We sell parts and kits for first-person-view (FPV) drones. Our customers want a bare 8-inch FPV quadcopter frame that takes their own motors, boards, camera and battery.

1. Volume is 2,000 frames a year. Making cost, with bought parts, should stay below $30.
2. It carries four 8-inch (203 mm) propellers, driven directly, with at least 20 mm between discs. Each motor has four M3 screws on a 19 mm circle and needs a 7 mm hole for its shaft end.
3. Each motor lifts 20 N at full throttle; the ready craft weighs 1.6 kg. A motor may then rise by 2 mm at most. Nothing may break at twice that thrust.
4. A 10 N push fore or aft on one motor must not fold the frame.
5. A 0.9 kg 6S2P battery rides on top, does not slide, and comes off without tools.
6. Circuit boards fit in the middle and towards the tail, on either 30.5 mm square M3 or 20 mm square M2 patterns. The middle stack is 17 mm tall with its nuts.
7. The camera is 19 x 19 mm and 14 mm deep, with M2 side screws 6 mm behind its front face. It tilts from level to 40 degrees up and needs shielding in a nose-first knock.
8. The tail holds a 2.5 mm antenna tube, passes a 16 x 8 mm plug, and survives tail-first landings.
9. Without propellers the frame fits a 300 x 340 mm case. It weighs at most 220 g with everything that holds the battery.
10. A customer can change one arm with hand tools, undoing six frame screws at most besides the motor's own, without removing boards or other arms.
11. It is used outdoors in dry weather, from bare ground.
12. The maker is a small sheet-cutting and assembly shop. It cannot cut carbon-fibre or glass-epoxy sheet, and it cannot print flexible plastics.

---

I start with the loads. Four motors at 20 N give 80 N on a 1.6 kg craft, so the 0.9 kg battery presses down with 80 × 0.9 / 1.6 = 45 N. Each arm is a cantilever with 20 N at its end. The other hard limits are 220 g and an arm that comes out alone.

**Where the arms cross the boards**

I put the motors 230 mm apart fore and aft and 264 mm apart sideways. The 203 mm discs then clear each other by 27 mm and 61 mm.

A one-piece X plate would need the fewest screws, but one broken arm scraps the frame and item 10 fails. So I use four separate arms. If they ran straight to the centre, their lines would pass 1.5 mm from the 30.5 mm board screws, and those screws would land in the arms. I turn each arm to 55 degrees from the long axis instead. Its line then crosses the centre line 23 mm from the middle, and the board screws stand free between the front and rear roots.

The roots lie between a 3 mm main plate above and a 3 mm clamp plate below. Left and right roots meet in a flat on the centre line, which sets their angle at assembly. The two plates work as the skins of a sandwich, 9 mm apart at mid-thickness. Two motors 115 mm from the middle give 2 × 20 × 115 = 4,600 N·mm, or 511 N in each skin. The main plate's narrowest section there is about 59 mm², so it sees 9 MPa.

**Phenolic arms are strong enough but not stiff enough**

The arm leaves the plates 136 mm from the motor, where it is about 14.5 mm wide. At 6 mm thick its section modulus is 14.5 × 6² / 6 = 87 mm³, and the stress is 20 × 136 / 87 = 31 MPa.

The shop cannot cut carbon or glass-epoxy, so the sheet it can cut is phenolic laminate. I take 8 GPa and about 115 MPa for it. An arm cut from it should break near 74 N, against the 40 N asked. But its rise at full throttle would be 20 × 136³ / (3 × 8,000 × 261) = 8 mm, against 2 mm allowed.

I look for a way out inside the brief:
- Phenolic arms 9.6 mm thick would reach 2 mm. The four would grow from about 84 g to 134 g and take the frame past 240 g.
- Flat aluminium arms of the same outline could be 4.7 mm thick. They would weigh about 129 g and also take the frame past 240 g.
- Carbon laminate at 6 mm would rise 1.2 mm, but it adds about 10 g and has to be cut by an outside shop, which works against the $30 aim. Sized for 2 mm like the others, it needs 6 × ∛(1.2 / 2) = 5.1 mm, and the four weigh 94 × 5.1 / 6 = 80 g.

Only carbon comes near the mass limit, but the plates give too. At 9 MPa over the 21 mm from the middle to a root, they tilt the root by 2 × 9 / 8,000 × 21 / 9 = 0.005 and lift the motor, about 100 mm further out, by 0.5 mm. Carbon arms as light as the phenolic ones would be 6 × 84 / 94 = 5.4 mm thick and rise 1.2 × (6 / 5.4)³ = 1.6 mm, which makes 2.1 mm in all. At 6 mm it is 1.7 mm.

So the arms are 6 mm carbon laminate with half its fibres along the arm, cut to my outline by an outside shop and bought ready to fit. A motor then rises 1.2 + 0.5 = 1.7 mm. With no other change the frame would weigh about 228 g. A battery pad of 1.5 mm instead of 3 mm saves 3.4 g, and aluminium instead of steel saves 4.2 g in the stack screws and 2.7 g in the brace lock nuts. That leaves 228 − 10.3 = 218 g. The rise on a whole frame, with the give at the screws, and the price against the $30 are still to be checked.

One arm shape serves all four corners, with two of them turned over. That gives one cutting program and one spare part, which serves the cost aim.

**Holding the arms square**

Each root has two M3 screws 12.4 mm apart in 3.2 mm holes. If the clamping slips, 0.1 mm of play each way at each hole lets the motor swing 0.2 / 12.4 × 144 = 2.3 mm. The board screw heads are only 3.6 mm from the roots, so the roots cannot grow much. I tie the front and rear arm on each side with a brace at 74 mm from the centre line, held by two screws in a lug on each arm.

With one arm loose at its root, a 10 N push at the motor puts about 10 × 118 / 60 = 20 N into the brace. A 6.5 × 2 mm phenolic strip with 124 mm between its inner screws buckles at 22 N with hinged ends, and two screws per end hold it better than hinges. The braces do nothing for the rise at full throttle, because front and rear arms lift together.

**A deck for boards and battery**

Eight bought aluminium standoffs, 25 mm long, carry a 2 mm top plate. The four stack screws are M3 x 25 in aluminium, take 0.3 N·m and stand up through press nuts in the main plate. That leaves 25 − 3 − 2.2 = 19.8 mm of screw for the boards. Their heads sit under the main plate, and 6.3 mm holes in the clamp plate let them pass. The tail bay has both hole patterns again, 62 mm behind the middle.

The top plate spans 72 mm between the middle standoffs. If the battery's 45 N is spread evenly over that span, the moment is 45 × 72 / 8 = 405 N·mm. The narrowest section through the lattice is about 13.6 mm wide, which gives 45 MPa, or 90 MPa at twice the thrust. The top screws have heads only 0.8 mm high that bear flat, so the 2 mm sheet needs no countersinks.

Two bought 20 mm hook-and-loop straps pass under the top plate and over the battery. A 1.5 mm self-adhesive EPDM pad keeps the battery from sliding and stands 0.7 mm above the screw heads. It is die-cut in one stroke. The battery lead drops through a long window behind the pad's middle. Motor leads are taped along the arms, and slots under the stack take cable ties.

**Nose and tail**

The camera sits between two upright 3 mm plates, 19.2 mm apart. Angle brackets would add parts and screws, so I use tabs in slots, which saves labour. The foot tab is 0.04 mm longer than its slot, so each plate stands up by itself. Its shoulders stand 0.04 mm above the standoffs, so the top screws clamp it.

The camera's front corner is √(9.5² + 6²) = 11.2 mm from its screw. At the lower end of the screw slot, 13.5 mm above the main plate, that corner reaches 24.7 mm under a 25 mm roof.

The tail holder has to give way in a landing, so it is soft TPU. The shop cannot print flexible plastics, and 2,000 a year can carry a small mould, so it is injection moulded. Its sleeves are bored 4.8 mm, stretch over the 5 mm tail standoffs and need no screws. A 3 mm antenna hole would leave the 2.5 mm tube 0.5 mm loose, so the hole is 2.3 mm and stretches over the tube in the same way.

**Putting it together and changing an arm**

Press nuts, stack screws and end standoffs go into the main plate first. The inner arm screws stand on their heads in the clamp plate and act as dowels. The arms drop over them, then the main plate, and the middle standoffs close the joint. The outer arm screws follow, and all eight are tightened crosswise to 0.6 N·m with thread locker. Then come braces, tail bracket, camera plates, top plate, pad and straps.

To change an arm, the customer undoes two root screws and two brace screws with their lock nuts. The middle standoff stays hanging from the top plate, and the boards stay in place.

**Check against the brief**

- Volume and cost: not costed. One arm shape, flat parts, phenolic sheet and tabbed camera plates serve the aim. The bought carbon arms and the mould for the tail holder work against it, and I still need quotes for both.
- Propellers and motors: met, with 27 mm at the closest discs, the 19 mm circle and an 8 mm bore.
- Rise at full throttle: to be tested. By calculation it is 1.2 + 0.5 = 1.7 mm against 2 mm, without the give at the screws or the plates' bending from side to side. Both have to be worked out before release, as only 0.3 mm is left for them. With an assumed 90 g of motor and propeller, the arm rings near 57 Hz, and whether that troubles the flight controller is to be tested too. I release no frames for flight until a whole one has stayed within 2 mm.
- Twice the thrust: to be tested. By calculation the arm sees 62 MPa, which even phenolic would stand, and the top plate 90 MPa against its 115 MPa, but the press nuts, the clamped roots and the notch effect at the top plate's 0.8 mm window corners are not worked out, and must be before any frame is sold.
- 10 N push: to be tested. By calculation it holds, with 20 N in the brace against 22 N, but the margin is thin.
- Battery: comes off without tools. Grip in hard flying is to be tested.
- Boards: met, both patterns in both places, and 19.8 mm for the 17 mm stack.
- Camera: 40 degrees is met only at the slot's lower end, with 0.3 mm to spare. The plates reach 7 to 8 mm ahead of its face when it is level, but only about 3 mm ahead of its lower corner at 40 degrees. The knock is to be tested.
- Tail: to be tested. The antenna hole is 0.2 mm smaller than the 2.5 mm tube and grips it. The plug opening is there, but the sleeves stand 10.6 mm apart, so a 16 x 8 mm plug passes between them only on edge. Feeding it through and landings are to be tested.
- Case: met, 269 x 307 mm over bracket and arm tips.
- Mass: to be weighed. The pieces with both straps and the pad add up to about 218 g against 220 g, so the margin is thin.
- Arm change: met, four frame screws besides the motor's own four.
- Bare ground: the frame stands on the points of its eight brace screws, which will wear and scratch. The arm screw heads clear flat ground by 1.35 mm and the antenna ear by only 0.85 mm. On rough ground both will touch, and a worn screw point can jam in its lock nut when an arm is changed. This stays open: the frame needs feet that reach below the screw points, within the 2 g that are left.
- Shop limits: met. The shop cuts only phenolic sheet, and the carbon arms come ready cut from an outside shop. The TPU tail holder has to come from an outside moulder.

design.py (build123d, millimetres) builds the pieces and their assembly, and ends with product, the parts list, where each made piece names the folder of its shop programs. Its other words: bodies: what moves as one, the first standing still; joins: how the copies of a body hold; joints: a tree, each at 0 in the pose drawn; holds_by: the pair that keeps a setting, or hand, or load; stops: copies that meet at the end of a range; order: each copy with the way it comes from, and how far; show: about six seconds of the product at work; slack: loose by nature, but captive; flexes: a piece that bends as the hinge; in_place: wound, tied or threaded where it sits; carries: the load of its use; yearly: how many are made in a year; spec: the ratings, loads, sizes and flows of such a product; tools: tool points with their payload.

FILE: design.py
"""8-inch FPV quadcopter frame, Mark4 pattern with side braces. The nose points to -x."""

import math

from build123d import *


# An outline is a list of corners (x, y, radius). Those of symmetric plates give the half at +y.

# Standard fasteners
M3, M3_PITCH = 3, 0.5
M3_CLEAR, M2_CLEAR = 3.2, 2.2
HEAD_D, HEAD_H, DOME_R, DOME_FLAT_D, HEAD_RIM = 5.7, 1.65, 3.2, 2.4, 0.25  # ISO 7380 M3
FLAT_HEAD_D, FLAT_HEAD_H, FLAT_HEAD_R = 6, 0.8, 0.4  # ultra-low head M3; it bears flat on the top plate, which has no countersinks
LEAD_IN, LEAD_ANGLE = 0.3, 90  # at the mouths of seats, slots and sleeves
SOCKET_AF, SOCKET_DEPTH, POINT_CHAMFER = 2, 1.1, 0.35
NUT_AF, NUT_H, LOCK_NUT_H, THIN_NUT_H = 5.5, 2.4, 4, 1.5  # ISO 10511 and ISO 4035 M3
NUT_FACE_D, NUT_CHAMFER_ANGLE, COLLAR_D, COLLAR_R = 5.3, 30, 5.2, 0.7
PRESS_NUT_D, PRESS_NUT_H, PRESS_NUT_CHAMFER = 6.2, 2.2, 0.3
PRESS_SEAT_D, PRESS_SHANK_D, PRESS_SHANK_L, PRESS_KNURL_D, PRESS_TEETH = 4.2, 4.1, 2.5, 4.4, 16  # the knurl cuts into the seat
BODY_SCREW_L, BRACE_SCREW_L, NUT_SCREW_L, POST_SCREW_L, STACK_SCREW_L = 8, 14, 14, 18, 25  # the screws that enter from below have button heads

# Screws that go into press nuts and standoffs take medium thread locker and 0.6 N m, but the aluminium stack screws only 0.3 N m

# Layers, from the floor up; the frame stands on the points of its brace screws, which pass 2 mm through their lock nuts
CLAMP_T, ARM_T, MAIN_T, TOP_T, PAD_T, BRACE_T, CAMERA_T = 3, 6, 3, 2, 1.5, 2, 3
STANDOFF_D, STANDOFF_L, STANDOFF_CHAMFER = 5, 25, 0.2
STANDOFF_CORE, STANDOFF_THREAD_L = 2.5, 8  # drilled through, tapped from both ends
KNURL_TEETH, KNURL_ROWS, KNURL_CREST, KNURL_DEPTH, KNURL_END = 12, 22, 0.01, 0.18, 1.5
Z_ARM = BRACE_SCREW_L - BRACE_T - ARM_T
Z_CLAMP = Z_ARM - CLAMP_T
Z_MAIN = Z_ARM + ARM_T
Z_DECK = Z_MAIN + MAIN_T
Z_TOP = Z_DECK + STANDOFF_L
Z_PAD = Z_TOP + TOP_T

# Hole patterns of the body
NOSE_POST, MID_POST, TAIL_POST = (-70.5, 16.2), (36, 10.25), (92.5, 9.8)
ARM_NUT = (26.8, 18.5)
STACK, MINI_STACK = 30.5, 20  # standard flight controller patterns, M3 and M2
REAR_BAY_X = 62
STACK_ACCESS_D, MINI_ACCESS_D = 6.3, 4.2
STACK_NUT_Z = Z_MAIN + 19.5  # spare nuts ride loose on the front stack screws until the buyer's boards go under them

# Arm: x runs outward from the motor axis, +y is the side of the brace
MOTOR_X, MOTOR_Y, ARM_ANGLE = 115, 132, 55
MOTOR_CIRCLE, MOTOR_BORE = 19, 8  # standard 19 mm motor base, four M3
ARM_TIP = 26.5
SHANK_ROOT, SHANK_NECK = (-135, 7.2), (-13.5, 6)
MOTOR_PAD = [(*SHANK_NECK, 5), (-8, 10.7, 1.5), (-4.5, 9.6, 2), (-2.5, 7.8, 1.5), (2.5, 7.8, 1.5), (4.5, 9.6, 2), (8, 10.7, 1.5), (10, 8.8, 1.5), (19, 6.3, 32), (ARM_TIP + 0.2, 0, 0.6)]
TIP_WINDOW = [(9.3, 0, 1.3), (13, 3.7, 1.3), (20.2, 1.6, 1.3)]
LUG = [(-84.5, 6.7, 2), (-81.5, 13, 2.5), (-70, 13, 2.5), (-65.5, 6.5, 2)]
ROOT_GAP = 0.05
# The root, in the body's x and y; left and right roots butt in a flat on the centre line
ROOT = [(42.5, 15.5, 3), (41.5, 6, 3), (38, ROOT_GAP, 1), (29, ROOT_GAP, 1), (21.5, 13, 4), (22.5, 20.7, 3)]

# Brace
BRACE_Y, BRACE_W = 74, 6.5
BRACE_HOLES = [(62, BRACE_Y), (65.9, 79.4)]
BRACE_END = [(57.5, BRACE_Y - BRACE_W / 2, 3), (60, 70, 2), (63.3, 70.3, 1.5), (71.8, 82.4, 1), (64.8, 82.4, 3), (57, BRACE_Y + BRACE_W / 2, 2)]

# Main plate and clamp plate share their waist; the clamp plate's ears are wider, round its access holes
MAIN_EAR_Y, CLAMP_EAR_Y = 19.2, 20.5
MAIN_WAIST, CLAMP_WAIST = ([(9, 16, 1), (12, ear_y, 1.5), (18.5, ear_y, 2), (30.5, 25, 2)] for ear_y in (MAIN_EAR_Y, CLAMP_EAR_Y))
MAIN_NOSE = [(-83, 0, 0), (-83, 7, 2), (-85.3, 9.5, 2), (-84, 14.5, 7), (-77, 19, 12), (-68.5, 19.6, 2), (-65, 15.8, 1.5), (-41, 16.8, 2)]
MAIN_TAIL = [(39.5, 18.3, 2), (48, 18.3, 3), (53, 12.8, 2), (68.5, 11.8, 2), (76, 18.6, 2), (79.5, 18, 2), (82.5, 14.2, 1.5), (92, 14.2, 3), (96.5, 11.5, 2), (96.7, 7, 1.5), (93, 3, 6), (93, 0, 0)]
MAIN_WINDOWS = [
    [(-79.5, 1.3, 1), (-68.5, 1.3, 1), (-67.5, 10, 1), (-78.5, 4.5, 1)],
    [(-65.5, 1.8, 1), (-54.5, 1.8, 1), (-48.5, 11, 1), (-63.5, 11, 1)],
    [(-51, 1.3, 1), (-35, 3, 1), (-44, 11.5, 1)],
    [(39, 1.5, 1), (54, 1.5, 1), (53, 7, 1), (42.5, 7, 1)],
    [(56.5, 1.5, 1), (67, 1.5, 1), (66, 7, 1), (55.5, 7, 1)],
]
MAIN_TAIL_WINDOW = [(72.5, 0, 1), (77, 6.5, 2), (86.5, 6, 2), (88, 0, 4)]
CENTRE_WINDOW = [(-7.5, 0, 1), (-4, 3.2, 1), (4, 3.2, 1), (7.5, 0, 1)]
STACK_WINDOW = [(6, 4.5, 1), (10, 1.3, 1), (22.5, 3.7, 1), (21, 7.4, 1), (12, 7.4, 2)]
TIE_SLOT_Y, TIE_SLOT_L, TIE_SLOT_W = 6.3, 9, 2.4
CLAMP_END = [(41, 17, 3), (40.5, 6, 3), (37, 0, 4)]

# Top plate and pad share their lattice
TOP_OUTLINE = [(-68.8, 0, 0), (-68.8, 4.5, 7), (-73, 8.7, 5), (-77.8, 9.6, 1), (-76.7, 16, 7), (-72, 20.2, 6), (-66, 20.3, 4), (-60.5, 15.3, 2), (-40.5, 15.3, 1.5), (-38.5, 16.5, 1.5), (-33, 16.2, 3), (-29.5, 14.5, 2),
               (29, 14.5, 2), (33, 16.5, 2), (39, 16.4, 3), (43, 14.8, 3), (76.5, 10.2, 2), (83, 15.5, 1.5), (96.5, 12.4, 1), (98.5, 6.6, 0.6), (90, 5.6, 1), (86.8, 0, 1.5)]
LATTICE = [
    [(1.6, 1.8, 0.8), (12, 1.8, 0.8), (1.6, 10.4, 0.8)],
    [(7, 10, 0.8), (16.5, 2.1, 0.8), (26, 10, 0.8)],
    [(21, 1.8, 0.8), (36.4, 1.8, 0.8), (29, 8.4, 0.8)],
]
NOSE_WINDOW = [(-66.5, 2.8, 0.8), (-60.5, 1.2, 1), (-55.3, 6.4, 1), (-58.5, 8.7, 1), (-67.5, 6.6, 0.8)]
CHEVRON_WINDOW = [(-46.8, 0, 0), (-46.8, 9.2, 0.8), (-44.3, 9.2, 0.8), (-41.5, 0, 2)]
LEAD_WINDOW = [(43, 0, 1.5), (47, 6, 1.5), (67, 4.2, 3), (70.5, 0, 3)]
MOUNT_SLOT_X, MOUNT_SLOT_Y, MOUNT_SLOT_PITCH, MOUNT_SLOT_L, MOUNT_SLOT_ANGLE = -54.7, 11.8, 5.2, 3.8, 60
ANTENNA_X, ANTENNA_D, ANTENNA_TIE_Y, ANTENNA_TIE_D = 80.3, 8.5, 6.8, 2.5
PAD_OUTLINE = [(-41.5, 0, 0), (-41.5, 4.5, 1), (-38.5, 6.9, 1), (-35.3, 6.9, 2), (-32.5, 9.3, 2), (-32.8, 14, 1), (28.5, 14, 2), (33, 16.4, 2), (39, 16.4, 3), (43, 14.8, 3), (61, 12.2, 2.5), (61, 5.4, 1.5), (47, 6.2, 1.5), (43, 0, 1.5)]
PAD_SCREW_D = 6.3

# Camera plate: x as on the body, y up from the main plate
CAMERA_GAP = 19.2  # standard 19 mm micro camera
TOP_TABS, FOOT_TAB = [(-71.5, -66), (-42.8, -39.8)], (-80.5, -75.5)
TAB_PLAY, TAB_LEAD = 0.1, 0.4  # the slots are cut to the sheet as measured
FOOT_GRIP = 0.04  # the foot tab is this much longer than its slot, so the plate stays upright until the top plate is on
CAMERA_NIP = 0.04  # the shoulders stand this much above the standoffs, so the top screws clamp them
CAMERA_H = STANDOFF_L + CAMERA_NIP
RELIEF_R, RELIEF_IN = 0.8, 0.45  # cutter reliefs in the corners of slots and at the roots of tabs
CAMERA_BROW_X = -78
CAMERA_OUTLINE = [(CAMERA_BROW_X, CAMERA_H, 0), (CAMERA_BROW_X, 27.2, 0.5), (-81, 27.3, 3), (-86.3, 23.3, 10), (-89.3, 17.5, 1.2), (-79.7, 9.5, 2), (-80.7, 4.7, 5), (-84, 1.3, 1), (-83.7, 0, 0),
                  (-73, 0, 0), (-70.5, 8.5, 8), (-65, 13.7, 8), (-46, 16.3, 3), (TOP_TABS[1][1], 22.5, 2), (TOP_TABS[1][1], CAMERA_H, 0),
                  (-45.5, CAMERA_H, 0), (-46, 22.5, 1), (-62, 22.5, 1), (-62.5, CAMERA_H, 0)]
CAMERA_PIVOT, CAMERA_SLOT_L, CAMERA_SLOT_ANGLE = (-75.5, 14), 3.6, -45  # at the slot's lower end a camera tilts up to 45 degrees

# Tail bracket: its origin is the top edge of its sloping face; in its outlines x runs down that face
BRACKET_X, BRACKET_SLOPE, POCKET_RISE = 96, 35, 30
BRACKET_HALF, BRACKET_WALL, BRACKET_DEPTH = 14.2, 3.2, 13.5
BRACKET_LEFT_L, BRACKET_RIGHT_L, BRACKET_NOTCH_X, BRACKET_FRONT, CHEEK_L = 52, 47, 48.3, -8, 15
BRACKET_IN = BRACKET_HALF - BRACKET_WALL
BRACKET_RIM = [(BRACKET_FRONT, -BRACKET_HALF, 0), (BRACKET_LEFT_L, -BRACKET_HALF, 2), (BRACKET_LEFT_L, 0.3, 2), (BRACKET_RIGHT_L, 0.3, 0.8), (BRACKET_RIGHT_L, BRACKET_HALF, 2), (BRACKET_FRONT, BRACKET_HALF, 0),
               (BRACKET_FRONT, BRACKET_IN, 0), (11.3, BRACKET_IN, 0), (11.3, -3.3, 0), (7.7, -BRACKET_IN, 0), (BRACKET_FRONT, -BRACKET_IN, 0)]
RIB_HALF = 1.3
LARGE_POCKET = [(10.5, -BRACKET_IN, 0), (15.3, -RIB_HALF, 0), (28, -RIB_HALF, 2.5), (28, BRACKET_IN, 0), (44.5, BRACKET_IN, 0), (44.5, -1, 0), (46, -2.6, 0), (BRACKET_NOTCH_X, -2.6, 0), (BRACKET_NOTCH_X, -9.6, 0), (46.5, -9.6, 0), (45, -BRACKET_IN, 0)]
SMALL_POCKET = [(13.7, RIB_HALF, 0), (25.5, RIB_HALF, 0), (25.5, BRACKET_IN, 0), (13.7, BRACKET_IN, 0)]
BRACKET_DRAFT = 0.5  # moulded in TPU 95A where a small lot would be printed; the outside leans in from the floor up, the pockets grip and stay square
SMALL_FLOOR_X = 11.8  # the small pocket's floor ends behind its roof, so the mould opens upward
SLEEVE_D, SLEEVE_BORE = 9, STANDOFF_D - 0.2  # the sleeves stretch over the knurl and grip it
SLEEVE_L = STANDOFF_L + 0.08  # the top plate squeezes them onto the main plate
Z_BRACKET = Z_DECK + (STANDOFF_L + SLEEVE_L) / 2
NOTCH_APEX, NOTCH_RISE = (1.3, -11), 45
EAR_Y, EAR_T, EAR_W, EAR_ROOT, EAR_L, EAR_R, EAR_HOLE_AT, EAR_HOLE_D = -7.5, 2, 12, 10, 19.5, 5, 15.5, 2.3  # the hole stretches over a 2.5 mm antenna tube

# Battery straps: paths in y and in height over the underside of the top plate, along the seam between webbing and loop pile; the empty loops lean apart
STRAP_W, PILE_W, TAB_END_R = 20, 17.5, 10.5
SAMPLE_PITCH, TAB_SAMPLES = 1.5, 12
WEBBING_T, PILE_T, HOOK_T = 1.4, 1.2, 1
BUCKLE_WIRE, BUCKLE_L, BUCKLE_PITCH, BUCKLE_R = 2, 26, 7.5, 2
WRAP_R, PILE_GAP, EYE_PLAY, PILE_MARGIN = 4.5, 0.1, 0.05, 2.5
STITCH_L, STITCH_PITCH, STITCH_W, STITCH_H = 2.6, 3.2, 0.8, 0.5
SEAM_ROWS = [side * (STRAP_W + PILE_W) / 4 for side in (-1, 1)]
STRAP_FLAT, STRAP_Z = 14.5, -WEBBING_T
FRONT_STRAP = dict(x=-17, lean=-5, eye=(41.5, 13), buckle=52, right=[(31, 3), (22, -0.5)], back=[(46.5, 31), (35, 37.5)], seam=(20, 41.5), seam_angle=-14, pressed=[(-36, 42), (7, 42)],
                   loop=[(-22, 0.3), (-30, 4.8), (-37, 11), (-41.5, 19.5), (-43, 29.5), (-40.5, 38.5), (-34, 45.5), (-24, 49), (-12.5, 48.5), (-4, 45.5), (3, 42.3), (11.5, 41.5), (21.5, 35.5), (32, 26.5)])
REAR_STRAP = dict(x=15, lean=10, eye=(46.5, 13), buckle=44, right=[(34, 4), (24, -0.2)], back=[(52, 26.5)], seam=(42, 31), seam_angle=-25, pressed=[(-10, 44), (26, 37)],
                  loop=[(-23, -0.5), (-31, 2.5), (-39, 8), (-45.5, 16.5), (-48.8, 27.5), (-45.3, 38.5), (-38.5, 45.2), (-30, 48.7), (-22, 49.3), (-15.5, 47.5), (-8, 43.3), (2.5, 43.3), (15, 41.3), (29, 35.5), (40, 27)])
PEEL_ANGLE = 80
STRAP_GAP = REAR_STRAP["x"] - FRONT_STRAP["x"] - STRAP_W
FRONT_ROOM, REAR_ROOM = (MID_POST[0] - STANDOFF_D / 2 - abs(form["x"]) - STRAP_W / 2 - WEBBING_T * abs(math.sin(math.radians(form["lean"]))) for form in (FRONT_STRAP, REAR_STRAP))

# Service loads: a 6S2P pack, the craft ready to fly, and in newtons one 2812 motor with an 8-inch propeller at full throttle
BATTERY_KG, FLYING_KG, MOTOR_THRUST = 0.9, 1.6, 20
BATTERY_LOAD = round(4 * MOTOR_THRUST * BATTERY_KG / FLYING_KG)


def polar(length, angle):
    return Vector(length * math.cos(math.radians(angle)), length * math.sin(math.radians(angle)))


def flip_x(corners):
    return [(-x, y, r) for x, y, r in reversed(corners)]


def flip_y(corners):
    return [(x, -y, r) for x, y, r in reversed(corners)]


def whole(half):
    """A half outline and its mirror image about the x axis."""
    return [c for c in half if c[1] or c[2]] + flip_y([c for c in half if c[1]])


def pair(x, y):
    return [(x, -y), (x, y)]


def four(x, y):
    return pair(-x, y) + pair(x, y)


def square(side, x=0):
    return [(x + a, b) for a, b in four(side / 2, side / 2)]


def on_arm(x, y):
    """A point of the body, seen from the rear right arm."""
    point = Vector(x - MOTOR_X, y - MOTOR_Y).rotate(Axis.Z, -ARM_ANGLE)
    return point.X, point.Y


def profile(corners):
    """The face inside an outline."""
    turn = sum(a[0] * b[1] - a[1] * b[0] for a, b in zip(corners, corners[1:] + corners[:1]))
    corners = corners if turn > 0 else corners[::-1]
    with BuildSketch() as face:
        with BuildLine():
            FilletPolyline([c[:2] for c in corners], radius=[c[2] for c in corners], close=True)
        make_face()
    return face.sketch


def slot_sizes(tabs, end_play):
    """Centre, length and width of the slots for the tabs of both camera plates."""
    return [(centre, end - start + end_play, CAMERA_T + TAB_PLAY) for start, end in tabs for centre in pair((start + end) / 2, (CAMERA_GAP + CAMERA_T) / 2)]


def tab_slots(sizes, thickness):
    """What the slots take out of a plate: each has a relief in every corner and a lead-in at its mouth."""
    with BuildPart() as slots:
        for centre, length, width in sizes:
            with BuildSketch(), Locations(centre):
                Rectangle(length, width)
                with GridLocations(length - 2 * RELIEF_IN, width - 2 * RELIEF_IN, 2, 2):
                    Circle(RELIEF_R)
            extrude(amount=thickness)
            with BuildSketch(Plane.XY.offset(thickness - LEAD_IN)), Locations(centre):
                RectangleRounded(length, width, RELIEF_IN)
            extrude(amount=LEAD_IN, taper=-LEAD_ANGLE / 2)
    return slots.part


def quartered(outlines):
    """Windows that repeat in all four quarters of a plate."""
    with BuildSketch() as windows:
        for window in outlines:
            for corners in (window, flip_x(window), flip_y(window), flip_x(flip_y(window))):
                add(profile(corners))
    return windows.sketch


def centre_windows():
    """A window and two tie slots under the board stack."""
    with BuildSketch() as windows:
        add(profile(whole(CENTRE_WINDOW)))
        with Locations(pair(0, TIE_SLOT_Y)):
            SlotOverall(TIE_SLOT_L, TIE_SLOT_W)
    return windows.sketch


POSTS = pair(*NOSE_POST) + four(*MID_POST) + pair(*TAIL_POST)
END_POSTS = pair(*NOSE_POST) + pair(*TAIL_POST)
PRESS_NUTS = four(*ARM_NUT) + square(STACK)
BRACE_SCREWS = [place for hole in BRACE_HOLES for place in four(*hole)]
ARM_SCREWS = four(*ARM_NUT) + four(*MID_POST)
FOOT_SLOTS, TOP_SLOTS = slot_sizes([FOOT_TAB], -FOOT_GRIP), slot_sizes(TOP_TABS, TAB_PLAY)


def make_arm():
    """One flat shape serves all four corners; two arms are turned over."""
    root = [(*on_arm(x, y), r) for x, y, r in ROOT]
    with BuildPart() as arm:
        with BuildSketch():
            add(profile([*root, (*SHANK_ROOT, 5), *LUG, *whole(MOTOR_PAD)]))
            add(profile(whole(TIP_WINDOW)), mode=Mode.SUBTRACT)
        extrude(amount=ARM_T)
        Hole(MOTOR_BORE / 2)
        with PolarLocations(MOTOR_CIRCLE / 2, 4, start_angle=45):
            Hole(M3_CLEAR / 2)
        with Locations([on_arm(*hole) for hole in (ARM_NUT, MID_POST, *BRACE_HOLES)]):
            Hole(M3_CLEAR / 2)
    return arm.part


def make_brace():
    with BuildPart() as brace:
        with BuildSketch():
            with Locations((0, -BRACE_Y)):
                add(profile(BRACE_END + flip_x(BRACE_END)))
        extrude(amount=BRACE_T)
        with Locations([(side * x, y - BRACE_Y) for x, y in BRACE_HOLES for side in (-1, 1)]):
            Hole(M3_CLEAR / 2)
    return brace.part


def make_main_plate():
    with BuildPart() as plate:
        with BuildSketch():
            add(profile(whole(MAIN_NOSE + flip_x(MAIN_WAIST) + MAIN_WAIST + MAIN_TAIL)))
            for window in MAIN_WINDOWS:
                add([profile(window), profile(flip_y(window))], mode=Mode.SUBTRACT)
            add(profile(whole(MAIN_TAIL_WINDOW)), mode=Mode.SUBTRACT)
            add([centre_windows(), quartered([STACK_WINDOW])], mode=Mode.SUBTRACT)
        extrude(amount=MAIN_T)
        add(tab_slots(FOOT_SLOTS, MAIN_T), mode=Mode.SUBTRACT)
        with Locations(Plane.XY.offset(MAIN_T)), Locations(PRESS_NUTS):
            CounterSinkHole(PRESS_SEAT_D / 2, PRESS_SEAT_D / 2 + LEAD_IN, counter_sink_angle=LEAD_ANGLE)
        with Locations(POSTS + square(STACK, REAR_BAY_X)):
            Hole(M3_CLEAR / 2)
        with Locations(square(MINI_STACK) + square(MINI_STACK, REAR_BAY_X)):
            Hole(M2_CLEAR / 2)
    return plate.part


def make_clamp_plate():
    """Drawn underside up."""
    half = CLAMP_WAIST + CLAMP_END
    with BuildPart() as plate:
        with BuildSketch():
            add(profile(whole(flip_x(half) + half)))
            add(centre_windows(), mode=Mode.SUBTRACT)  # as in the main plate
        extrude(amount=CLAMP_T)
        with Locations(Plane.XY.offset(CLAMP_T)), Locations(ARM_SCREWS):
            CounterSinkHole(M3_CLEAR / 2, M3_CLEAR / 2 + LEAD_IN, counter_sink_angle=LEAD_ANGLE)
        with Locations(square(STACK)):
            Hole(STACK_ACCESS_D / 2)
        with Locations(square(MINI_STACK)):
            Hole(MINI_ACCESS_D / 2)  # lets the M2 screws of a small stack through
    return plate.part


def make_top_plate():
    """Drawn underside up."""
    with BuildPart() as plate:
        with BuildSketch():
            add(profile(whole(TOP_OUTLINE)))
            add(quartered(LATTICE), mode=Mode.SUBTRACT)
            for window in (NOSE_WINDOW, flip_y(NOSE_WINDOW), whole(CHEVRON_WINDOW), whole(LEAD_WINDOW)):
                add(profile(window), mode=Mode.SUBTRACT)
            for side in (-1, 1):
                with Locations((MOUNT_SLOT_X, side * MOUNT_SLOT_Y)), GridLocations(MOUNT_SLOT_PITCH, 0, 3, 1):
                    SlotOverall(MOUNT_SLOT_L, M2_CLEAR, rotation=-side * MOUNT_SLOT_ANGLE, mode=Mode.SUBTRACT)
        extrude(amount=TOP_T)
        add(tab_slots(TOP_SLOTS, TOP_T), mode=Mode.SUBTRACT)
        with Locations(POSTS):
            Hole(M3_CLEAR / 2)
        with Locations((ANTENNA_X, 0)):
            Hole(ANTENNA_D / 2)
        with Locations(pair(ANTENNA_X, ANTENNA_TIE_Y)):
            Hole(ANTENNA_TIE_D / 2)
    return plate.part


def make_camera_plate():
    top, foot = STANDOFF_L + TOP_T, TAB_PLAY - MAIN_T
    roots = [(x, CAMERA_H + RELIEF_IN) for x in (CAMERA_BROW_X + RELIEF_IN, TOP_TABS[0][0] - RELIEF_IN, TOP_TABS[0][1] + RELIEF_IN, TOP_TABS[1][0] - RELIEF_IN)]
    roots += [(x, -RELIEF_IN) for x in (FOOT_TAB[0] - RELIEF_IN, FOOT_TAB[1] + RELIEF_IN)]
    with BuildPart() as plate:
        with BuildSketch():
            add(profile(CAMERA_OUTLINE))
            for (start, end), base, tip in [(FOOT_TAB, 0, foot), *[(tab, CAMERA_H, top) for tab in TOP_TABS]]:
                add(profile([(start, base, 0), (end, base, 0), (end, tip, TAB_LEAD), (start, tip, TAB_LEAD)]))
            with Locations(roots):
                Circle(RELIEF_R, mode=Mode.SUBTRACT)
            with Locations(CAMERA_PIVOT):
                SlotOverall(CAMERA_SLOT_L, M2_CLEAR, rotation=CAMERA_SLOT_ANGLE, mode=Mode.SUBTRACT)
        extrude(amount=CAMERA_T)
    return plate.part


def make_battery_pad():
    with BuildPart() as pad:
        with BuildSketch():
            add(profile(whole(PAD_OUTLINE)))
            add(quartered(LATTICE), mode=Mode.SUBTRACT)
        extrude(amount=PAD_T)
        with Locations(pair(*MID_POST)):
            Hole(PAD_SCREW_D / 2)
    return pad.part


def make_standoff():
    """Diamond knurl along its length, M3 at both ends."""
    pitch = (STANDOFF_L - 2 * KNURL_END) / KNURL_ROWS
    with BuildPart() as standoff:
        for row in range(KNURL_ROWS + 1):
            with BuildSketch(Plane.XY.offset(KNURL_END + row * pitch)):
                Polygon([polar(STANDOFF_D / 2 - (KNURL_DEPTH if (row + k) % 2 else KNURL_CREST), 180 * k / KNURL_TEETH) for k in range(2 * KNURL_TEETH)], align=None)
        loft(ruled=True)
        ends = (Plane.XY.offset(STANDOFF_L), -Plane.XY)
        with Locations(*ends):
            Cylinder(STANDOFF_D / 2, KNURL_END, align=(Align.CENTER, Align.CENTER, Align.MAX))
        rims = standoff.edges().filter_by(GeomType.CIRCLE).sort_by(Axis.Z)
        chamfer([rims[0], rims[-1]], STANDOFF_CHAMFER)
        Hole(STANDOFF_CORE / 2)
        for end in ends:
            with Locations(end):
                CounterSinkHole(M3 / 2, M3 / 2 + STANDOFF_CHAMFER / 2, STANDOFF_THREAD_L, counter_sink_angle=LEAD_ANGLE)
    return standoff.part


# The bracket's sloping face, the way out of its pockets, the inside of its left end wall, and its sleeves
BRACKET_FACE = Plane.XY.rotated((0, BRACKET_SLOPE, 0))
POCKET_WAY = Vector(1, 0, 0).rotate(Axis.Y, -POCKET_RISE)
END_WALL = Plane(BRACKET_FACE.from_local_coords((BRACKET_NOTCH_X, EAR_Y)), x_dir=-POCKET_WAY, z_dir=Vector(0, 1, 0).cross(POCKET_WAY))
SLEEVE_X = TAIL_POST[0] - BRACKET_X
SLEEVES, SLEEVE_FOOT = pair(SLEEVE_X, TAIL_POST[1]), Plane.XY.offset(-SLEEVE_L)


def notch_outline(reach):
    """The notch of the sleeves seen from the side, as far as it reaches ahead of its apex."""
    x, z = NOTCH_APEX
    return [(x - reach, z - reach * math.tan(math.radians(NOTCH_RISE))), NOTCH_APEX, (x - reach, z + reach * math.tan(math.radians(BRACKET_SLOPE)))]


def make_tail_bracket():
    """Soft antenna and plug holder that sleeves over the tail standoffs; it grips by stretching and folds away in a landing."""
    with BuildPart() as bracket:
        # The frame and its pockets, cut off at the standoffs
        with BuildSketch(BRACKET_FACE):
            add(profile(BRACKET_RIM))
            add([profile(LARGE_POCKET), profile(SMALL_POCKET)], mode=Mode.SUBTRACT)
        extrude(amount=BRACKET_DEPTH / POCKET_WAY.dot(BRACKET_FACE.z_dir), dir=-POCKET_WAY)
        split(bisect_by=Plane.YZ.offset(SLEEVE_X))
        split(bisect_by=Plane.XY, keep=Keep.BOTTOM)
        with Locations((SMALL_FLOOR_X, RIB_HALF, -SLEEVE_L)):
            Box(SMALL_FLOOR_X, BRACKET_IN - RIB_HALF, BRACKET_DEPTH / 2, align=(Align.MAX, Align.MIN, Align.MIN), mode=Mode.SUBTRACT)
        # Cheeks down to the main plate, and the draft of both sides
        with BuildSketch(Plane.XZ.offset(BRACKET_IN), Plane.XZ.offset(-BRACKET_HALF)):
            Polygon((SLEEVE_X, 0), (SLEEVE_X, -SLEEVE_L), (CHEEK_L, -SLEEVE_L), (0, 0), align=None)
        extrude(amount=BRACKET_WALL)
        for side in (-1, 1):
            split(bisect_by=Plane((0, side * BRACKET_HALF, -Z_BRACKET), z_dir=Vector(0, side, 0).rotate(Axis.X, side * BRACKET_DRAFT)), keep=Keep.BOTTOM)
        # The sleeves, each parted by a notch into an upper and a lower ring
        with BuildSketch(SLEEVE_FOOT), Locations(SLEEVES):
            Circle(SLEEVE_D / 2)
        extrude(amount=SLEEVE_L, taper=BRACKET_DRAFT)
        split(bisect_by=BRACKET_FACE, keep=Keep.BOTTOM)
        with BuildSketch(Plane.XZ):
            Polygon(notch_outline(BRACKET_DEPTH), align=None)
        extrude(amount=BRACKET_HALF + 1, both=True, mode=Mode.SUBTRACT)
        with Locations([Location((x, y, -SLEEVE_L), (180, 0, 0)) for x, y in SLEEVES]):
            CounterSinkHole(SLEEVE_BORE / 2, SLEEVE_BORE / 2 + LEAD_IN, SLEEVE_L, counter_sink_angle=LEAD_ANGLE)
        # The antenna ear on the left end wall, with an upright hole
        with BuildSketch(END_WALL):
            add(profile(whole([(EAR_ROOT, EAR_W / 2, 0), (EAR_L, EAR_W / 2, EAR_R)])))
        extrude(amount=EAR_T)
        with Locations(END_WALL.from_local_coords((EAR_HOLE_AT, 0, EAR_T / 2))):
            Cylinder(EAR_HOLE_D / 2, 4 * EAR_T, mode=Mode.SUBTRACT)
    return bracket.part


def beside(path, at, off):
    """The point that lies off to the left of a path."""
    return path @ at + (path % at).rotate(Axis.Z, 90) * off


def band(path, start, end, near, far):
    """The strip between two distances to the left of a stretch of a path."""
    count = round(path.length * (end - start) / SAMPLE_PITCH)
    places = [start + (end - start) * k / count for k in range(count + 1)]
    with BuildSketch() as strip:
        with BuildLine():
            right, left = Spline([beside(path, at, near) for at in places]), Spline([beside(path, at, far) for at in places])
            Line(right @ 0, left @ 0)
            Line(right @ 1, left @ 1)
        make_face()
    return strip.sketch


def strap_path(eye, buckle, right, loop, back, seam, seam_angle, **_):
    """From the sewn eye under the top plate, over the loop, through the buckle and back to the seam of the hook tab."""
    eye = Vector(eye)
    centre = eye + polar(BUCKLE_PITCH - BUCKLE_WIRE / 2 - PILE_T - PILE_GAP + WRAP_R, buckle)
    wrap = [centre + polar(WRAP_R, buckle + angle) for angle in (180, 260, 340)]
    with BuildLine() as path:
        Spline(eye + polar(BUCKLE_WIRE, buckle + 195), *right, (STRAP_FLAT, STRAP_Z), tangents=(polar(1, buckle + 170), (-1, 0)), tangent_scalars=(1, 1))
        Line((STRAP_FLAT, STRAP_Z), (-STRAP_FLAT, STRAP_Z))
        Spline((-STRAP_FLAT, STRAP_Z), *loop, wrap[0], tangents=((-1, 0), polar(1, buckle - 90)), tangent_scalars=(1, 1))
        turn = ThreePointArc(*wrap)
        Spline(wrap[-1], *back, seam, tangents=(turn % 1, -polar(1, seam_angle)), tangent_scalars=(1, 1))
    return path.wire()


def strap_plane(form):
    """The leaning plane in which a strap's path lies."""
    lean = Vector(0, 0, 1).rotate(Axis.Y, form["lean"])
    return Plane(Vector(0, 0, Z_TOP + STRAP_Z) - lean * STRAP_Z, x_dir=(0, 1, 0), z_dir=Vector(0, 1, 0).cross(lean))


def seam(form, path, start, off):
    """A row of stitches that begins some way along a path, on the face that lies off to its left; between the stitches the thread dips into the tape."""
    stitch = [(0, -STITCH_H / 3), (STITCH_H, STITCH_H), (STITCH_L - STITCH_H, STITCH_H), (STITCH_L, -STITCH_H / 3)]
    runs = [start + k * STITCH_PITCH for k in range(int((path.length - start) / STITCH_PITCH))]
    over = [beside(path, (run + step) / path.length, off + rise) for run in runs for step, rise in stitch]
    under = [beside(path, (run + step) / path.length, off - STITCH_H) for run in runs for step in (0, STITCH_L)]
    with BuildPart() as thread:
        with BuildSketch(strap_plane(form)):
            Polygon(under + over[::-1], align=None)
        extrude(amount=STITCH_W / 2, dir=(1, 0, 0), both=True)
    return thread.part


def strap(form):
    """Webbing with an eye round the buckle's fixed bar and loop pile sewn to its outer face; the weave is left smooth"""
    path = strap_path(**form)
    with BuildPart() as webbing:
        with BuildSketch(strap_plane(form)):
            add(band(path, 0, 1, -WEBBING_T, 0))
            with Locations(form["eye"]):
                Circle(BUCKLE_WIRE / 2 + WEBBING_T)
                Circle(BUCKLE_WIRE / 2 + EYE_PLAY, mode=Mode.SUBTRACT)
        extrude(amount=STRAP_W / 2, dir=(1, 0, 0), both=True)
        with BuildSketch(strap_plane(form)):
            add(band(path, PILE_MARGIN / path.length, 1 - PILE_MARGIN / 2 / path.length, -WEBBING_T / 2, PILE_T))
        extrude(amount=PILE_W / 2, dir=(1, 0, 0), both=True)
    return webbing.part


def hook_tab(form):
    """The round-ended hook tape that is sewn to the strap's free end and pressed onto the pile."""
    loop = max(strap_path(**form).edges(), key=lambda edge: edge.length)
    tip, heel = (loop.param_at_point(loop.closest_points(Vector(point))[0]) for point in form["pressed"])
    with BuildLine() as path:
        Spline(*[beside(loop, tip + (heel - tip) * k / TAB_SAMPLES, PILE_T) for k in range(TAB_SAMPLES + 1)], form["seam"], tangents=(loop % tip, polar(1, form["seam_angle"])), tangent_scalars=(1, 1))
    plane = strap_plane(form)
    start, further = (plane.from_local_coords(path.wire() @ at) for at in (0, 1.5 / TAB_SAMPLES))
    with BuildPart() as tab:
        with BuildSketch(plane):
            add(band(path.wire(), 0, 1, 0, HOOK_T))
        extrude(amount=STRAP_W / 2, dir=(1, 0, 0), both=True)
        with BuildSketch(Plane(start, x_dir=(1, 0, 0), z_dir=Vector(1, 0, 0).cross(further - start))):
            Rectangle(2 * STRAP_W, STRAP_W)
            with Locations((0, TAB_END_R + HOOK_T / 2)):
                Circle(TAB_END_R, mode=Mode.SUBTRACT)
        extrude(amount=STRAP_W / 2, both=True, mode=Mode.SUBTRACT)
        hem = seam(form, path.wire(), TAB_END_R, HOOK_T - STITCH_H / 2)
        add([Location((x, 0, 0)) * hem for x in SEAM_ROWS])
    return tab.part


def on_strap(form, point):
    """Where a point of a strap's path lies in the product."""
    return Vector(form["x"], 0, 0) + strap_plane(form).from_local_coords(Vector(point))


def tab_root(form):
    return list(on_strap(form, Vector(form["seam"]) + polar(HOOK_T, form["seam_angle"] + 90)))


def buckle_place(form):
    fixed, free = on_strap(form, form["eye"]), on_strap(form, Vector(form["eye"]) + polar(BUCKLE_PITCH, form["buckle"]))
    return Location(((fixed.X + free.X) / 2, fixed.Y, fixed.Z), (form["buckle"], 0, 0))


def make_front_strap():
    return strap(FRONT_STRAP)


def make_rear_strap():
    return strap(REAR_STRAP)


def make_front_seam():
    return seam(FRONT_STRAP, strap_path(**FRONT_STRAP), 2 * PILE_MARGIN, 0)


def make_rear_seam():
    return seam(REAR_STRAP, strap_path(**REAR_STRAP), 2 * PILE_MARGIN, 0)


def make_front_hook_tab():
    return hook_tab(FRONT_STRAP)


def make_rear_hook_tab():
    return hook_tab(REAR_STRAP)


def make_buckle():
    """A welded wire ring; its fixed bar lies on the x axis."""
    with BuildPart() as buckle:
        with BuildLine() as ring:
            FilletPolyline((-BUCKLE_L / 2, 0), (BUCKLE_L / 2, 0), (BUCKLE_L / 2, BUCKLE_PITCH), (-BUCKLE_L / 2, BUCKLE_PITCH), radius=BUCKLE_R, close=True)
        with BuildSketch(Plane.YZ):
            Circle(BUCKLE_WIRE / 2)
        sweep(path=ring.wire())
    return buckle.part


def shank(length):
    """The outline of a screw from the middle of its point to the side of its thread."""
    return [(0, -length), (M3 / 2 - POINT_CHAMFER, -length), (M3 / 2, POINT_CHAMFER - length)]


def make_button_screw(length):
    crown, rim = (DOME_FLAT_D / 2, HEAD_H), (HEAD_D / 2, HEAD_RIM)
    with BuildPart() as screw:
        with BuildSketch(Plane.XZ):
            with BuildLine():
                Polyline(crown, (0, HEAD_H), *shank(length), (M3 / 2, 0), (HEAD_D / 2, 0), rim)
                RadiusArc(rim, crown, -DOME_R)
            make_face()
        revolve(axis=Axis.Z)
        with BuildSketch(Plane.XY.offset(HEAD_H)):
            RegularPolygon(SOCKET_AF / 2, 6, major_radius=False)
        extrude(amount=-SOCKET_DEPTH, mode=Mode.SUBTRACT)
    return screw.part


def make_flat_head_screw(length):
    with BuildPart() as screw:
        with BuildSketch(Plane.XZ):
            Polygon((0, FLAT_HEAD_H), *shank(length), (M3 / 2, 0), (FLAT_HEAD_D / 2, 0), (FLAT_HEAD_D / 2, FLAT_HEAD_H), align=None)
        revolve(axis=Axis.Z)
        fillet(screw.edges().sort_by(Axis.Z)[-1], FLAT_HEAD_R)
        with BuildSketch(Plane.XY.offset(FLAT_HEAD_H)):
            RegularPolygon(SOCKET_AF / 2, 6, major_radius=False)
        extrude(amount=-SOCKET_DEPTH, mode=Mode.SUBTRACT)
    return screw.part


def hexagon(height):
    """The chamfered body of an M3 nut."""
    face, slope = NUT_FACE_D / 2, polar(1, NUT_CHAMFER_ANGLE)
    with BuildPart() as nut:
        with BuildSketch():
            RegularPolygon(NUT_AF / 2, 6, major_radius=False)
        extrude(amount=height)
        with BuildSketch(Plane.XZ):
            Polygon((M3 / 2, 0), (face, 0), (face + slope.X, slope.Y), (face + slope.X, height - slope.Y), (face, height), (M3 / 2, height), align=None)
        revolve(axis=Axis.Z, mode=Mode.INTERSECT)
    return nut.part


def make_thin_nut():
    return hexagon(THIN_NUT_H)


def make_lock_nut():
    with BuildPart() as nut:
        add(hexagon(NUT_H))
        with BuildSketch(Plane.XY.offset(NUT_H)):
            Circle(COLLAR_D / 2)
        extrude(amount=LOCK_NUT_H - NUT_H)
        fillet(nut.edges().sort_by(Axis.Z)[-1], COLLAR_R)
        Hole(M3 / 2)
    return nut.part


def make_press_nut():
    with BuildPart() as nut:
        Cylinder(PRESS_NUT_D / 2, PRESS_NUT_H, align=(Align.CENTER, Align.CENTER, Align.MIN))
        Cylinder(PRESS_SHANK_D / 2, PRESS_SHANK_L, align=(Align.CENTER, Align.CENTER, Align.MAX))
        rims = nut.edges().filter_by(GeomType.CIRCLE).sort_by(Axis.Z)
        chamfer([rims[0], rims[-1]], PRESS_NUT_CHAMFER)
        with BuildSketch():
            Polygon([polar((PRESS_SHANK_D - PRESS_NUT_CHAMFER if k % 2 else PRESS_KNURL_D) / 2, 180 * k / PRESS_TEETH) for k in range(2 * PRESS_TEETH)], align=None)
        extrude(amount=2 * PRESS_NUT_CHAMFER - PRESS_SHANK_L)
        with Locations((0, 0, PRESS_NUT_H)):
            CounterSinkHole(M3 / 2, M3 / 2 + PRESS_NUT_CHAMFER, counter_sink_angle=LEAD_ANGLE)
    return nut.part


def upright(places, z, turn=0):
    return [Location((x, y, z), (0, 0, turn)) for x, y in places]


def inverted(places, z, turn=0):
    return [Location((x, y, z), (180, 0, turn)) for x, y in places]

if __name__ == "__main__":
    arm, brace, camera_plate, standoff = make_arm(), make_brace(), make_camera_plate(), make_standoff()
    buckle, press_nut, lock_nut, thin_nut = make_buckle(), make_press_nut(), make_lock_nut(), make_thin_nut()
    body_screw, brace_screw, nut_screw, post_screw, stack_screw = map(make_button_screw, (BODY_SCREW_L, BRACE_SCREW_L, NUT_SCREW_L, POST_SCREW_L, STACK_SCREW_L))
    top_screw = make_flat_head_screw(BODY_SCREW_L)
    front_seam, rear_seam = make_front_seam(), make_rear_seam()
    assembly = Compound(children=[
        Location((0, 0, Z_MAIN)) * make_main_plate(),  # Main plate-1
        Location((0, 0, Z_ARM), (180, 0, 0)) * make_clamp_plate(),  # Clamp plate-1
        Location((0, 0, Z_PAD), (180, 0, 0)) * make_top_plate(),  # Top plate-1
        Location((-MOTOR_X, -MOTOR_Y, Z_ARM), (0, 0, 180 + ARM_ANGLE)) * arm,  # Arm-1
        Location((-MOTOR_X, MOTOR_Y, Z_MAIN), (180, 0, 180 + ARM_ANGLE)) * arm,  # Arm-2
        Location((MOTOR_X, -MOTOR_Y, Z_MAIN), (180, 0, ARM_ANGLE)) * arm,  # Arm-3
        Location((MOTOR_X, MOTOR_Y, Z_ARM), (0, 0, ARM_ANGLE)) * arm,  # Arm-4
        Location((0, -BRACE_Y, Z_MAIN), (0, 0, 180)) * brace,  # Brace-1
        Location((0, BRACE_Y, Z_MAIN)) * brace,  # Brace-2
        Location((0, -CAMERA_GAP / 2, Z_DECK), (90, 0, 0)) * camera_plate,  # Camera plate-1
        Location((0, CAMERA_GAP / 2 + CAMERA_T, Z_DECK), (90, 0, 0)) * camera_plate,  # Camera plate-2
        *[place * standoff for place in upright(POSTS, Z_DECK)],  # Standoff
        Location((BRACKET_X, 0, Z_BRACKET)) * make_tail_bracket(),  # Tail bracket-1
        Location((0, 0, Z_PAD)) * make_battery_pad(),  # Battery pad-1
        Location((FRONT_STRAP["x"], 0, 0)) * make_front_strap(),  # Front strap-1
        Location((REAR_STRAP["x"], 0, 0)) * make_rear_strap(),  # Rear strap-1
        Location((FRONT_STRAP["x"], 0, 0)) * make_front_hook_tab(),  # Front hook tab-1
        Location((REAR_STRAP["x"], 0, 0)) * make_rear_hook_tab(),  # Rear hook tab-1
        *[Location((FRONT_STRAP["x"] + x, 0, 0)) * front_seam for x in SEAM_ROWS],  # Front seam
        *[Location((REAR_STRAP["x"] + x, 0, 0)) * rear_seam for x in SEAM_ROWS],  # Rear seam
        buckle_place(FRONT_STRAP) * buckle,  # Buckle-1
        buckle_place(REAR_STRAP) * buckle,  # Buckle-2
        *[place * press_nut for place in upright(PRESS_NUTS, Z_DECK)],  # Press nut
        *[place * nut_screw for place in inverted(four(*ARM_NUT), Z_CLAMP)],  # Outer arm screw
        *[place * post_screw for place in inverted(four(*MID_POST), Z_CLAMP)],  # Inner arm screw
        *[place * stack_screw for place in inverted(square(STACK), Z_MAIN)],  # Stack screw
        *[place * thin_nut for place in upright(square(STACK)[:2], STACK_NUT_Z)],  # Stack nut
        *[place * body_screw for place in inverted(END_POSTS, Z_MAIN)],  # Bottom screw
        *[place * top_screw for place in upright(POSTS, Z_PAD)],  # Top screw
        *[place * brace_screw for place in upright(BRACE_SCREWS, Z_MAIN + BRACE_T)],  # Brace screw
        *[Location((x, y, Z_ARM), (180, 0, 30 - math.copysign(ARM_ANGLE, x * y))) * lock_nut for x, y in BRACE_SCREWS],  # Lock nut
    ])


def copies(name, first, last):
    return [f"{name}-{k}" for k in range(first, last + 1)]


UP, DOWN = [0, 0, 1], [0, 0, -1]
LAMINATE = {"material": "phenolic laminate", "finish": "#232326 plastic"}
STRAP = {"bought": "hook-and-loop battery strap 20 x 330 with steel buckle"}
THREAD = {"material": "fabric", "finish": "#d9d3ae fabric", "grams": 0.05}  # undyed aramid, which sews the pile to the webbing

product = {
    "name": "8-inch FPV quadcopter frame, Mark4 pattern with side braces",
    "yearly": 2000,
    "pieces": {
        "Main plate": {"folder": "main_plate", **LAMINATE},
        "Clamp plate": {"folder": "clamp_plate", **LAMINATE},
        "Top plate": {"folder": "top_plate", **LAMINATE},
        "Arm": {"bought": f"arm in {ARM_T} mm carbon fibre laminate, half the fibres along the arm, cut to drawing", "material": "carbon fibre laminate", "finish": "#232326 plastic", "grams": 23.6},
        "Brace": {"folder": "brace", **LAMINATE},
        "Camera plate": {"folder": "camera_plate", **LAMINATE},
        "Standoff": {"bought": f"knurled aluminium standoff M3 x {STANDOFF_L}, female-female, outside {STANDOFF_D}", "material": "aluminium 6061-T6", "finish": "black anodised", "grams": 0.9,
                     "threads": [{"male": False, "d": M3, "pitch": M3_PITCH, "from": [0, 0, 0], "to": [0, 0, STANDOFF_THREAD_L]},
                                 {"male": False, "d": M3, "pitch": M3_PITCH, "from": [0, 0, STANDOFF_L], "to": [0, 0, STANDOFF_L - STANDOFF_THREAD_L]}]},
        "Tail bracket": {"folder": "tail_bracket", "material": "TPU", "finish": "#333336 plastic"},
        "Battery pad": {"folder": "battery_pad", "material": "rubber EPDM", "finish": "#303033 rubber"},
        "Front strap": {**STRAP, "material": "fabric", "finish": "#2c2c30 fabric", "grams": 8},
        "Rear strap": {**STRAP, "material": "fabric", "finish": "#2c2c30 fabric", "grams": 8},
        "Front hook tab": {**STRAP, "material": "fabric", "finish": "#424246 fabric", "grams": 0.6},
        "Rear hook tab": {**STRAP, "material": "fabric", "finish": "#424246 fabric", "grams": 0.6},
        "Front seam": {**STRAP, **THREAD},
        "Rear seam": {**STRAP, **THREAD},
        "Buckle": {**STRAP, "material": "stainless steel 304", "finish": "chrome", "grams": 1.5},
        "Press nut": {"bought": "M3 press nut for laminate, knurled shank", "material": "mild steel S235", "finish": "zinc steel", "grams": 0.5,
                      "threads": [{"male": False, "d": M3, "pitch": M3_PITCH, "from": [0, 0, -PRESS_SHANK_L], "to": [0, 0, PRESS_NUT_H]}]},
        "Outer arm screw": {"bought": f"ISO7380 M3x{NUT_SCREW_L}", "finish": "chrome"},
        "Inner arm screw": {"bought": f"ISO7380 M3x{POST_SCREW_L}", "finish": "chrome"},
        "Stack screw": {"bought": f"aluminium button head socket screw M3x{STACK_SCREW_L}", "material": "aluminium 6061-T6", "finish": "black anodised", "grams": 0.54,
                        "threads": [{"male": True, "d": M3, "pitch": M3_PITCH, "from": [0, 0, 0], "to": [0, 0, -STACK_SCREW_L]}]},
        "Stack nut": {"bought": "ISO4035 M3", "finish": "chrome"},
        "Bottom screw": {"bought": f"ISO7380 M3x{BODY_SCREW_L}", "finish": "blackened steel"},
        "Top screw": {"bought": f"ultra-low flat head socket screw M3x{BODY_SCREW_L}", "material": "alloy steel 42CrMo4", "finish": "blackened steel", "grams": 0.5,
                      "threads": [{"male": True, "d": M3, "pitch": M3_PITCH, "from": [0, 0, 0], "to": [0, 0, -BODY_SCREW_L]}]},
        "Brace screw": {"bought": f"ISO7380 M3x{BRACE_SCREW_L}", "finish": "chrome"},
        "Lock nut": {"bought": "aluminium lock nut M3 with nylon insert", "material": "aluminium 6061-T6", "finish": "black anodised", "grams": 0.18,
                     "threads": [{"male": False, "d": M3, "pitch": M3_PITCH, "from": [0, 0, 0], "to": [0, 0, LOCK_NUT_H]}]},
    },
    "bodies": {
        "frame": ["Main plate-1"],
        "front strap": ["Front strap-1", *copies("Front seam", 1, 2), "Buckle-1"],
        "rear strap": ["Rear strap-1", *copies("Rear seam", 1, 2), "Buckle-2"],
        "front tab": ["Front hook tab-1"],
        "rear tab": ["Rear hook tab-1"],
    },
    "joins": [
        *[[nut, "Main plate-1", "press"] for nut in copies("Press nut", 1, 8)],
        *[[plate, "Main plate-1", "press"] for plate in copies("Camera plate", 1, 2)],
        *[["Tail bracket-1", post, "press"] for post in copies("Standoff", 7, 8)],
        ["Battery pad-1", "Top plate-1", "glue"],  # the pad's own adhesive back
    ],
    # The frame is sold without motors, camera, boards or wiring, so it has no drives.
    "joints": [
        # An empty strap hangs loose round the top plate with no guide, and a hand pushes it along
        {"name": "front strap", "type": "slide", "on": "frame", "moves": "front strap", "at": [FRONT_STRAP["x"], 0, Z_TOP], "axis": [1, 0, 0], "range": [-FRONT_ROOM, STRAP_GAP], "slack": True},
        {"name": "rear strap", "type": "slide", "on": "frame", "moves": "rear strap", "at": [REAR_STRAP["x"], 0, Z_TOP], "axis": [1, 0, 0], "range": [-STRAP_GAP, REAR_ROOM], "slack": True},
        # A tab peels off the pile bit by bit, and the whole strap then opens and draws tight through its buckle
        {"name": "front tab", "type": "hinge", "on": "front strap", "moves": "front tab", "at": tab_root(FRONT_STRAP), "axis": [-1, 0, 0], "range": [0, PEEL_ANGLE],
         "flexes": "Front hook tab-1", "holds_by": ["Front hook tab-1", "Front strap-1"]},
        {"name": "rear tab", "type": "hinge", "on": "rear strap", "moves": "rear tab", "at": tab_root(REAR_STRAP), "axis": [-1, 0, 0], "range": [0, PEEL_ANGLE],
         "flexes": "Rear hook tab-1", "holds_by": ["Rear hook tab-1", "Rear strap-1"]},
    ],
    "stops": [
        {"joint": "front strap", "at": -FRONT_ROOM, "between": ["Front strap-1", "Standoff-3"]},
        {"joint": "front strap", "at": STRAP_GAP, "between": ["Front strap-1", "Rear strap-1"]},
        {"joint": "rear strap", "at": -STRAP_GAP, "between": ["Rear strap-1", "Front strap-1"]},
        {"joint": "rear strap", "at": REAR_ROOM, "between": ["Rear strap-1", "Standoff-5"]},
    ],
    "order": [
        # The main plate is fitted out first, held by its edges; each end standoff is gripped by its knurl while its screw goes in
        {"group": "deck", "steps": [
            {"put": ["Main plate-1"]},
            {"put": copies("Press nut", 1, 8), "from": UP, "travel": 10},
            {"put": copies("Stack screw", 1, 4), "from": DOWN, "travel": 30},
            {"put": copies("Stack nut", 1, 2), "from": UP, "travel": 15},
            *[step for post, screw in zip(copies("Standoff", 1, 2) + copies("Standoff", 7, 8), copies("Bottom screw", 1, 4))
              for step in ({"put": [post], "from": UP, "travel": 30}, {"put": [screw], "from": DOWN, "travel": 20})],
        ]},
        # The inner arm screws stand on their heads in the clamp plate and serve as dowels. Each arm drops over one, clocked by its root flat, with its tip on a packing block
        {"put": ["Clamp plate-1"]},
        {"put": copies("Inner arm screw", 1, 4), "from": DOWN, "travel": 25},
        *[{"put": [arm_copy], "from": UP, "travel": 25} for arm_copy in copies("Arm", 1, 4)],
        {"put": ["@deck"], "from": UP, "travel": 25},
        # The middle standoffs are run down those screws and close the joint; then the frame is turned over and all eight arm screws are tightened crosswise
        {"put": copies("Standoff", 3, 6), "from": UP, "travel": 30},
        {"put": copies("Outer arm screw", 1, 4), "from": DOWN, "travel": 20},
        {"put": copies("Brace", 1, 2), "from": UP, "travel": 15},
        {"put": copies("Brace screw", 1, 8), "from": UP, "travel": 20},
        {"put": copies("Lock nut", 1, 4), "from": DOWN, "travel": 10},
        {"put": copies("Lock nut", 5, 8), "from": DOWN, "travel": 10},
        {"put": ["Tail bracket-1"], "from": UP, "travel": 45},
        {"put": copies("Camera plate", 1, 2), "from": UP, "travel": 35},
        {"put": ["Top plate-1"], "from": UP, "travel": 15},
        {"put": copies("Top screw", 1, 8), "from": UP, "travel": 15},
        {"put": ["Battery pad-1"], "from": UP, "travel": 15},
        {"put": ["Buckle-1"], "from": [0, 1, 0], "travel": 30},
        {"put": ["Front strap-1", *copies("Front seam", 1, 2), "Front hook tab-1"], "in_place": "threaded"},
        {"put": ["Buckle-2"], "from": [0, 1, 0], "travel": 30},
        {"put": ["Rear strap-1", *copies("Rear seam", 1, 2), "Rear hook tab-1"], "in_place": "threaded"},
    ],
    "show": [
        {"move": {"front tab": PEEL_ANGLE, "rear tab": PEEL_ANGLE}, "seconds": 1.5},
        {"move": {"front strap": -FRONT_ROOM, "rear strap": -STRAP_GAP}, "seconds": 1},
        {"move": {"front strap": STRAP_GAP, "rear strap": REAR_ROOM}, "seconds": 1.5},
        {"move": {"front strap": 0, "rear strap": 0}, "seconds": 1},
        {"move": {"front tab": 0, "rear tab": 0}, "seconds": 1.5},
    ],
    "tools": [{"on": "Battery pad-1", "at": [0, 0, Z_PAD + PAD_T], "payload_kg": BATTERY_KG}],
    "carries": [{"on": ["Battery pad-1"], "newtons": BATTERY_LOAD}],
    "spec": {
        "grams": 218,
        "size": [260, 310, None],  # over the arm tips, without the tail bracket
        "mates": [["Main plate-1", f"holes {STACK}"], ["Main plate-1", f"holes {MINI_STACK}"], ["Arm-1", f"PCD {MOTOR_CIRCLE}"]],
        "loads": [{"on": arm_copy, "newtons": MOTOR_THRUST, "way": UP, "at": [x, y, Z_MAIN]} for arm_copy, (x, y) in zip(copies("Arm", 1, 4), four(MOTOR_X, MOTOR_Y))],
    },
}
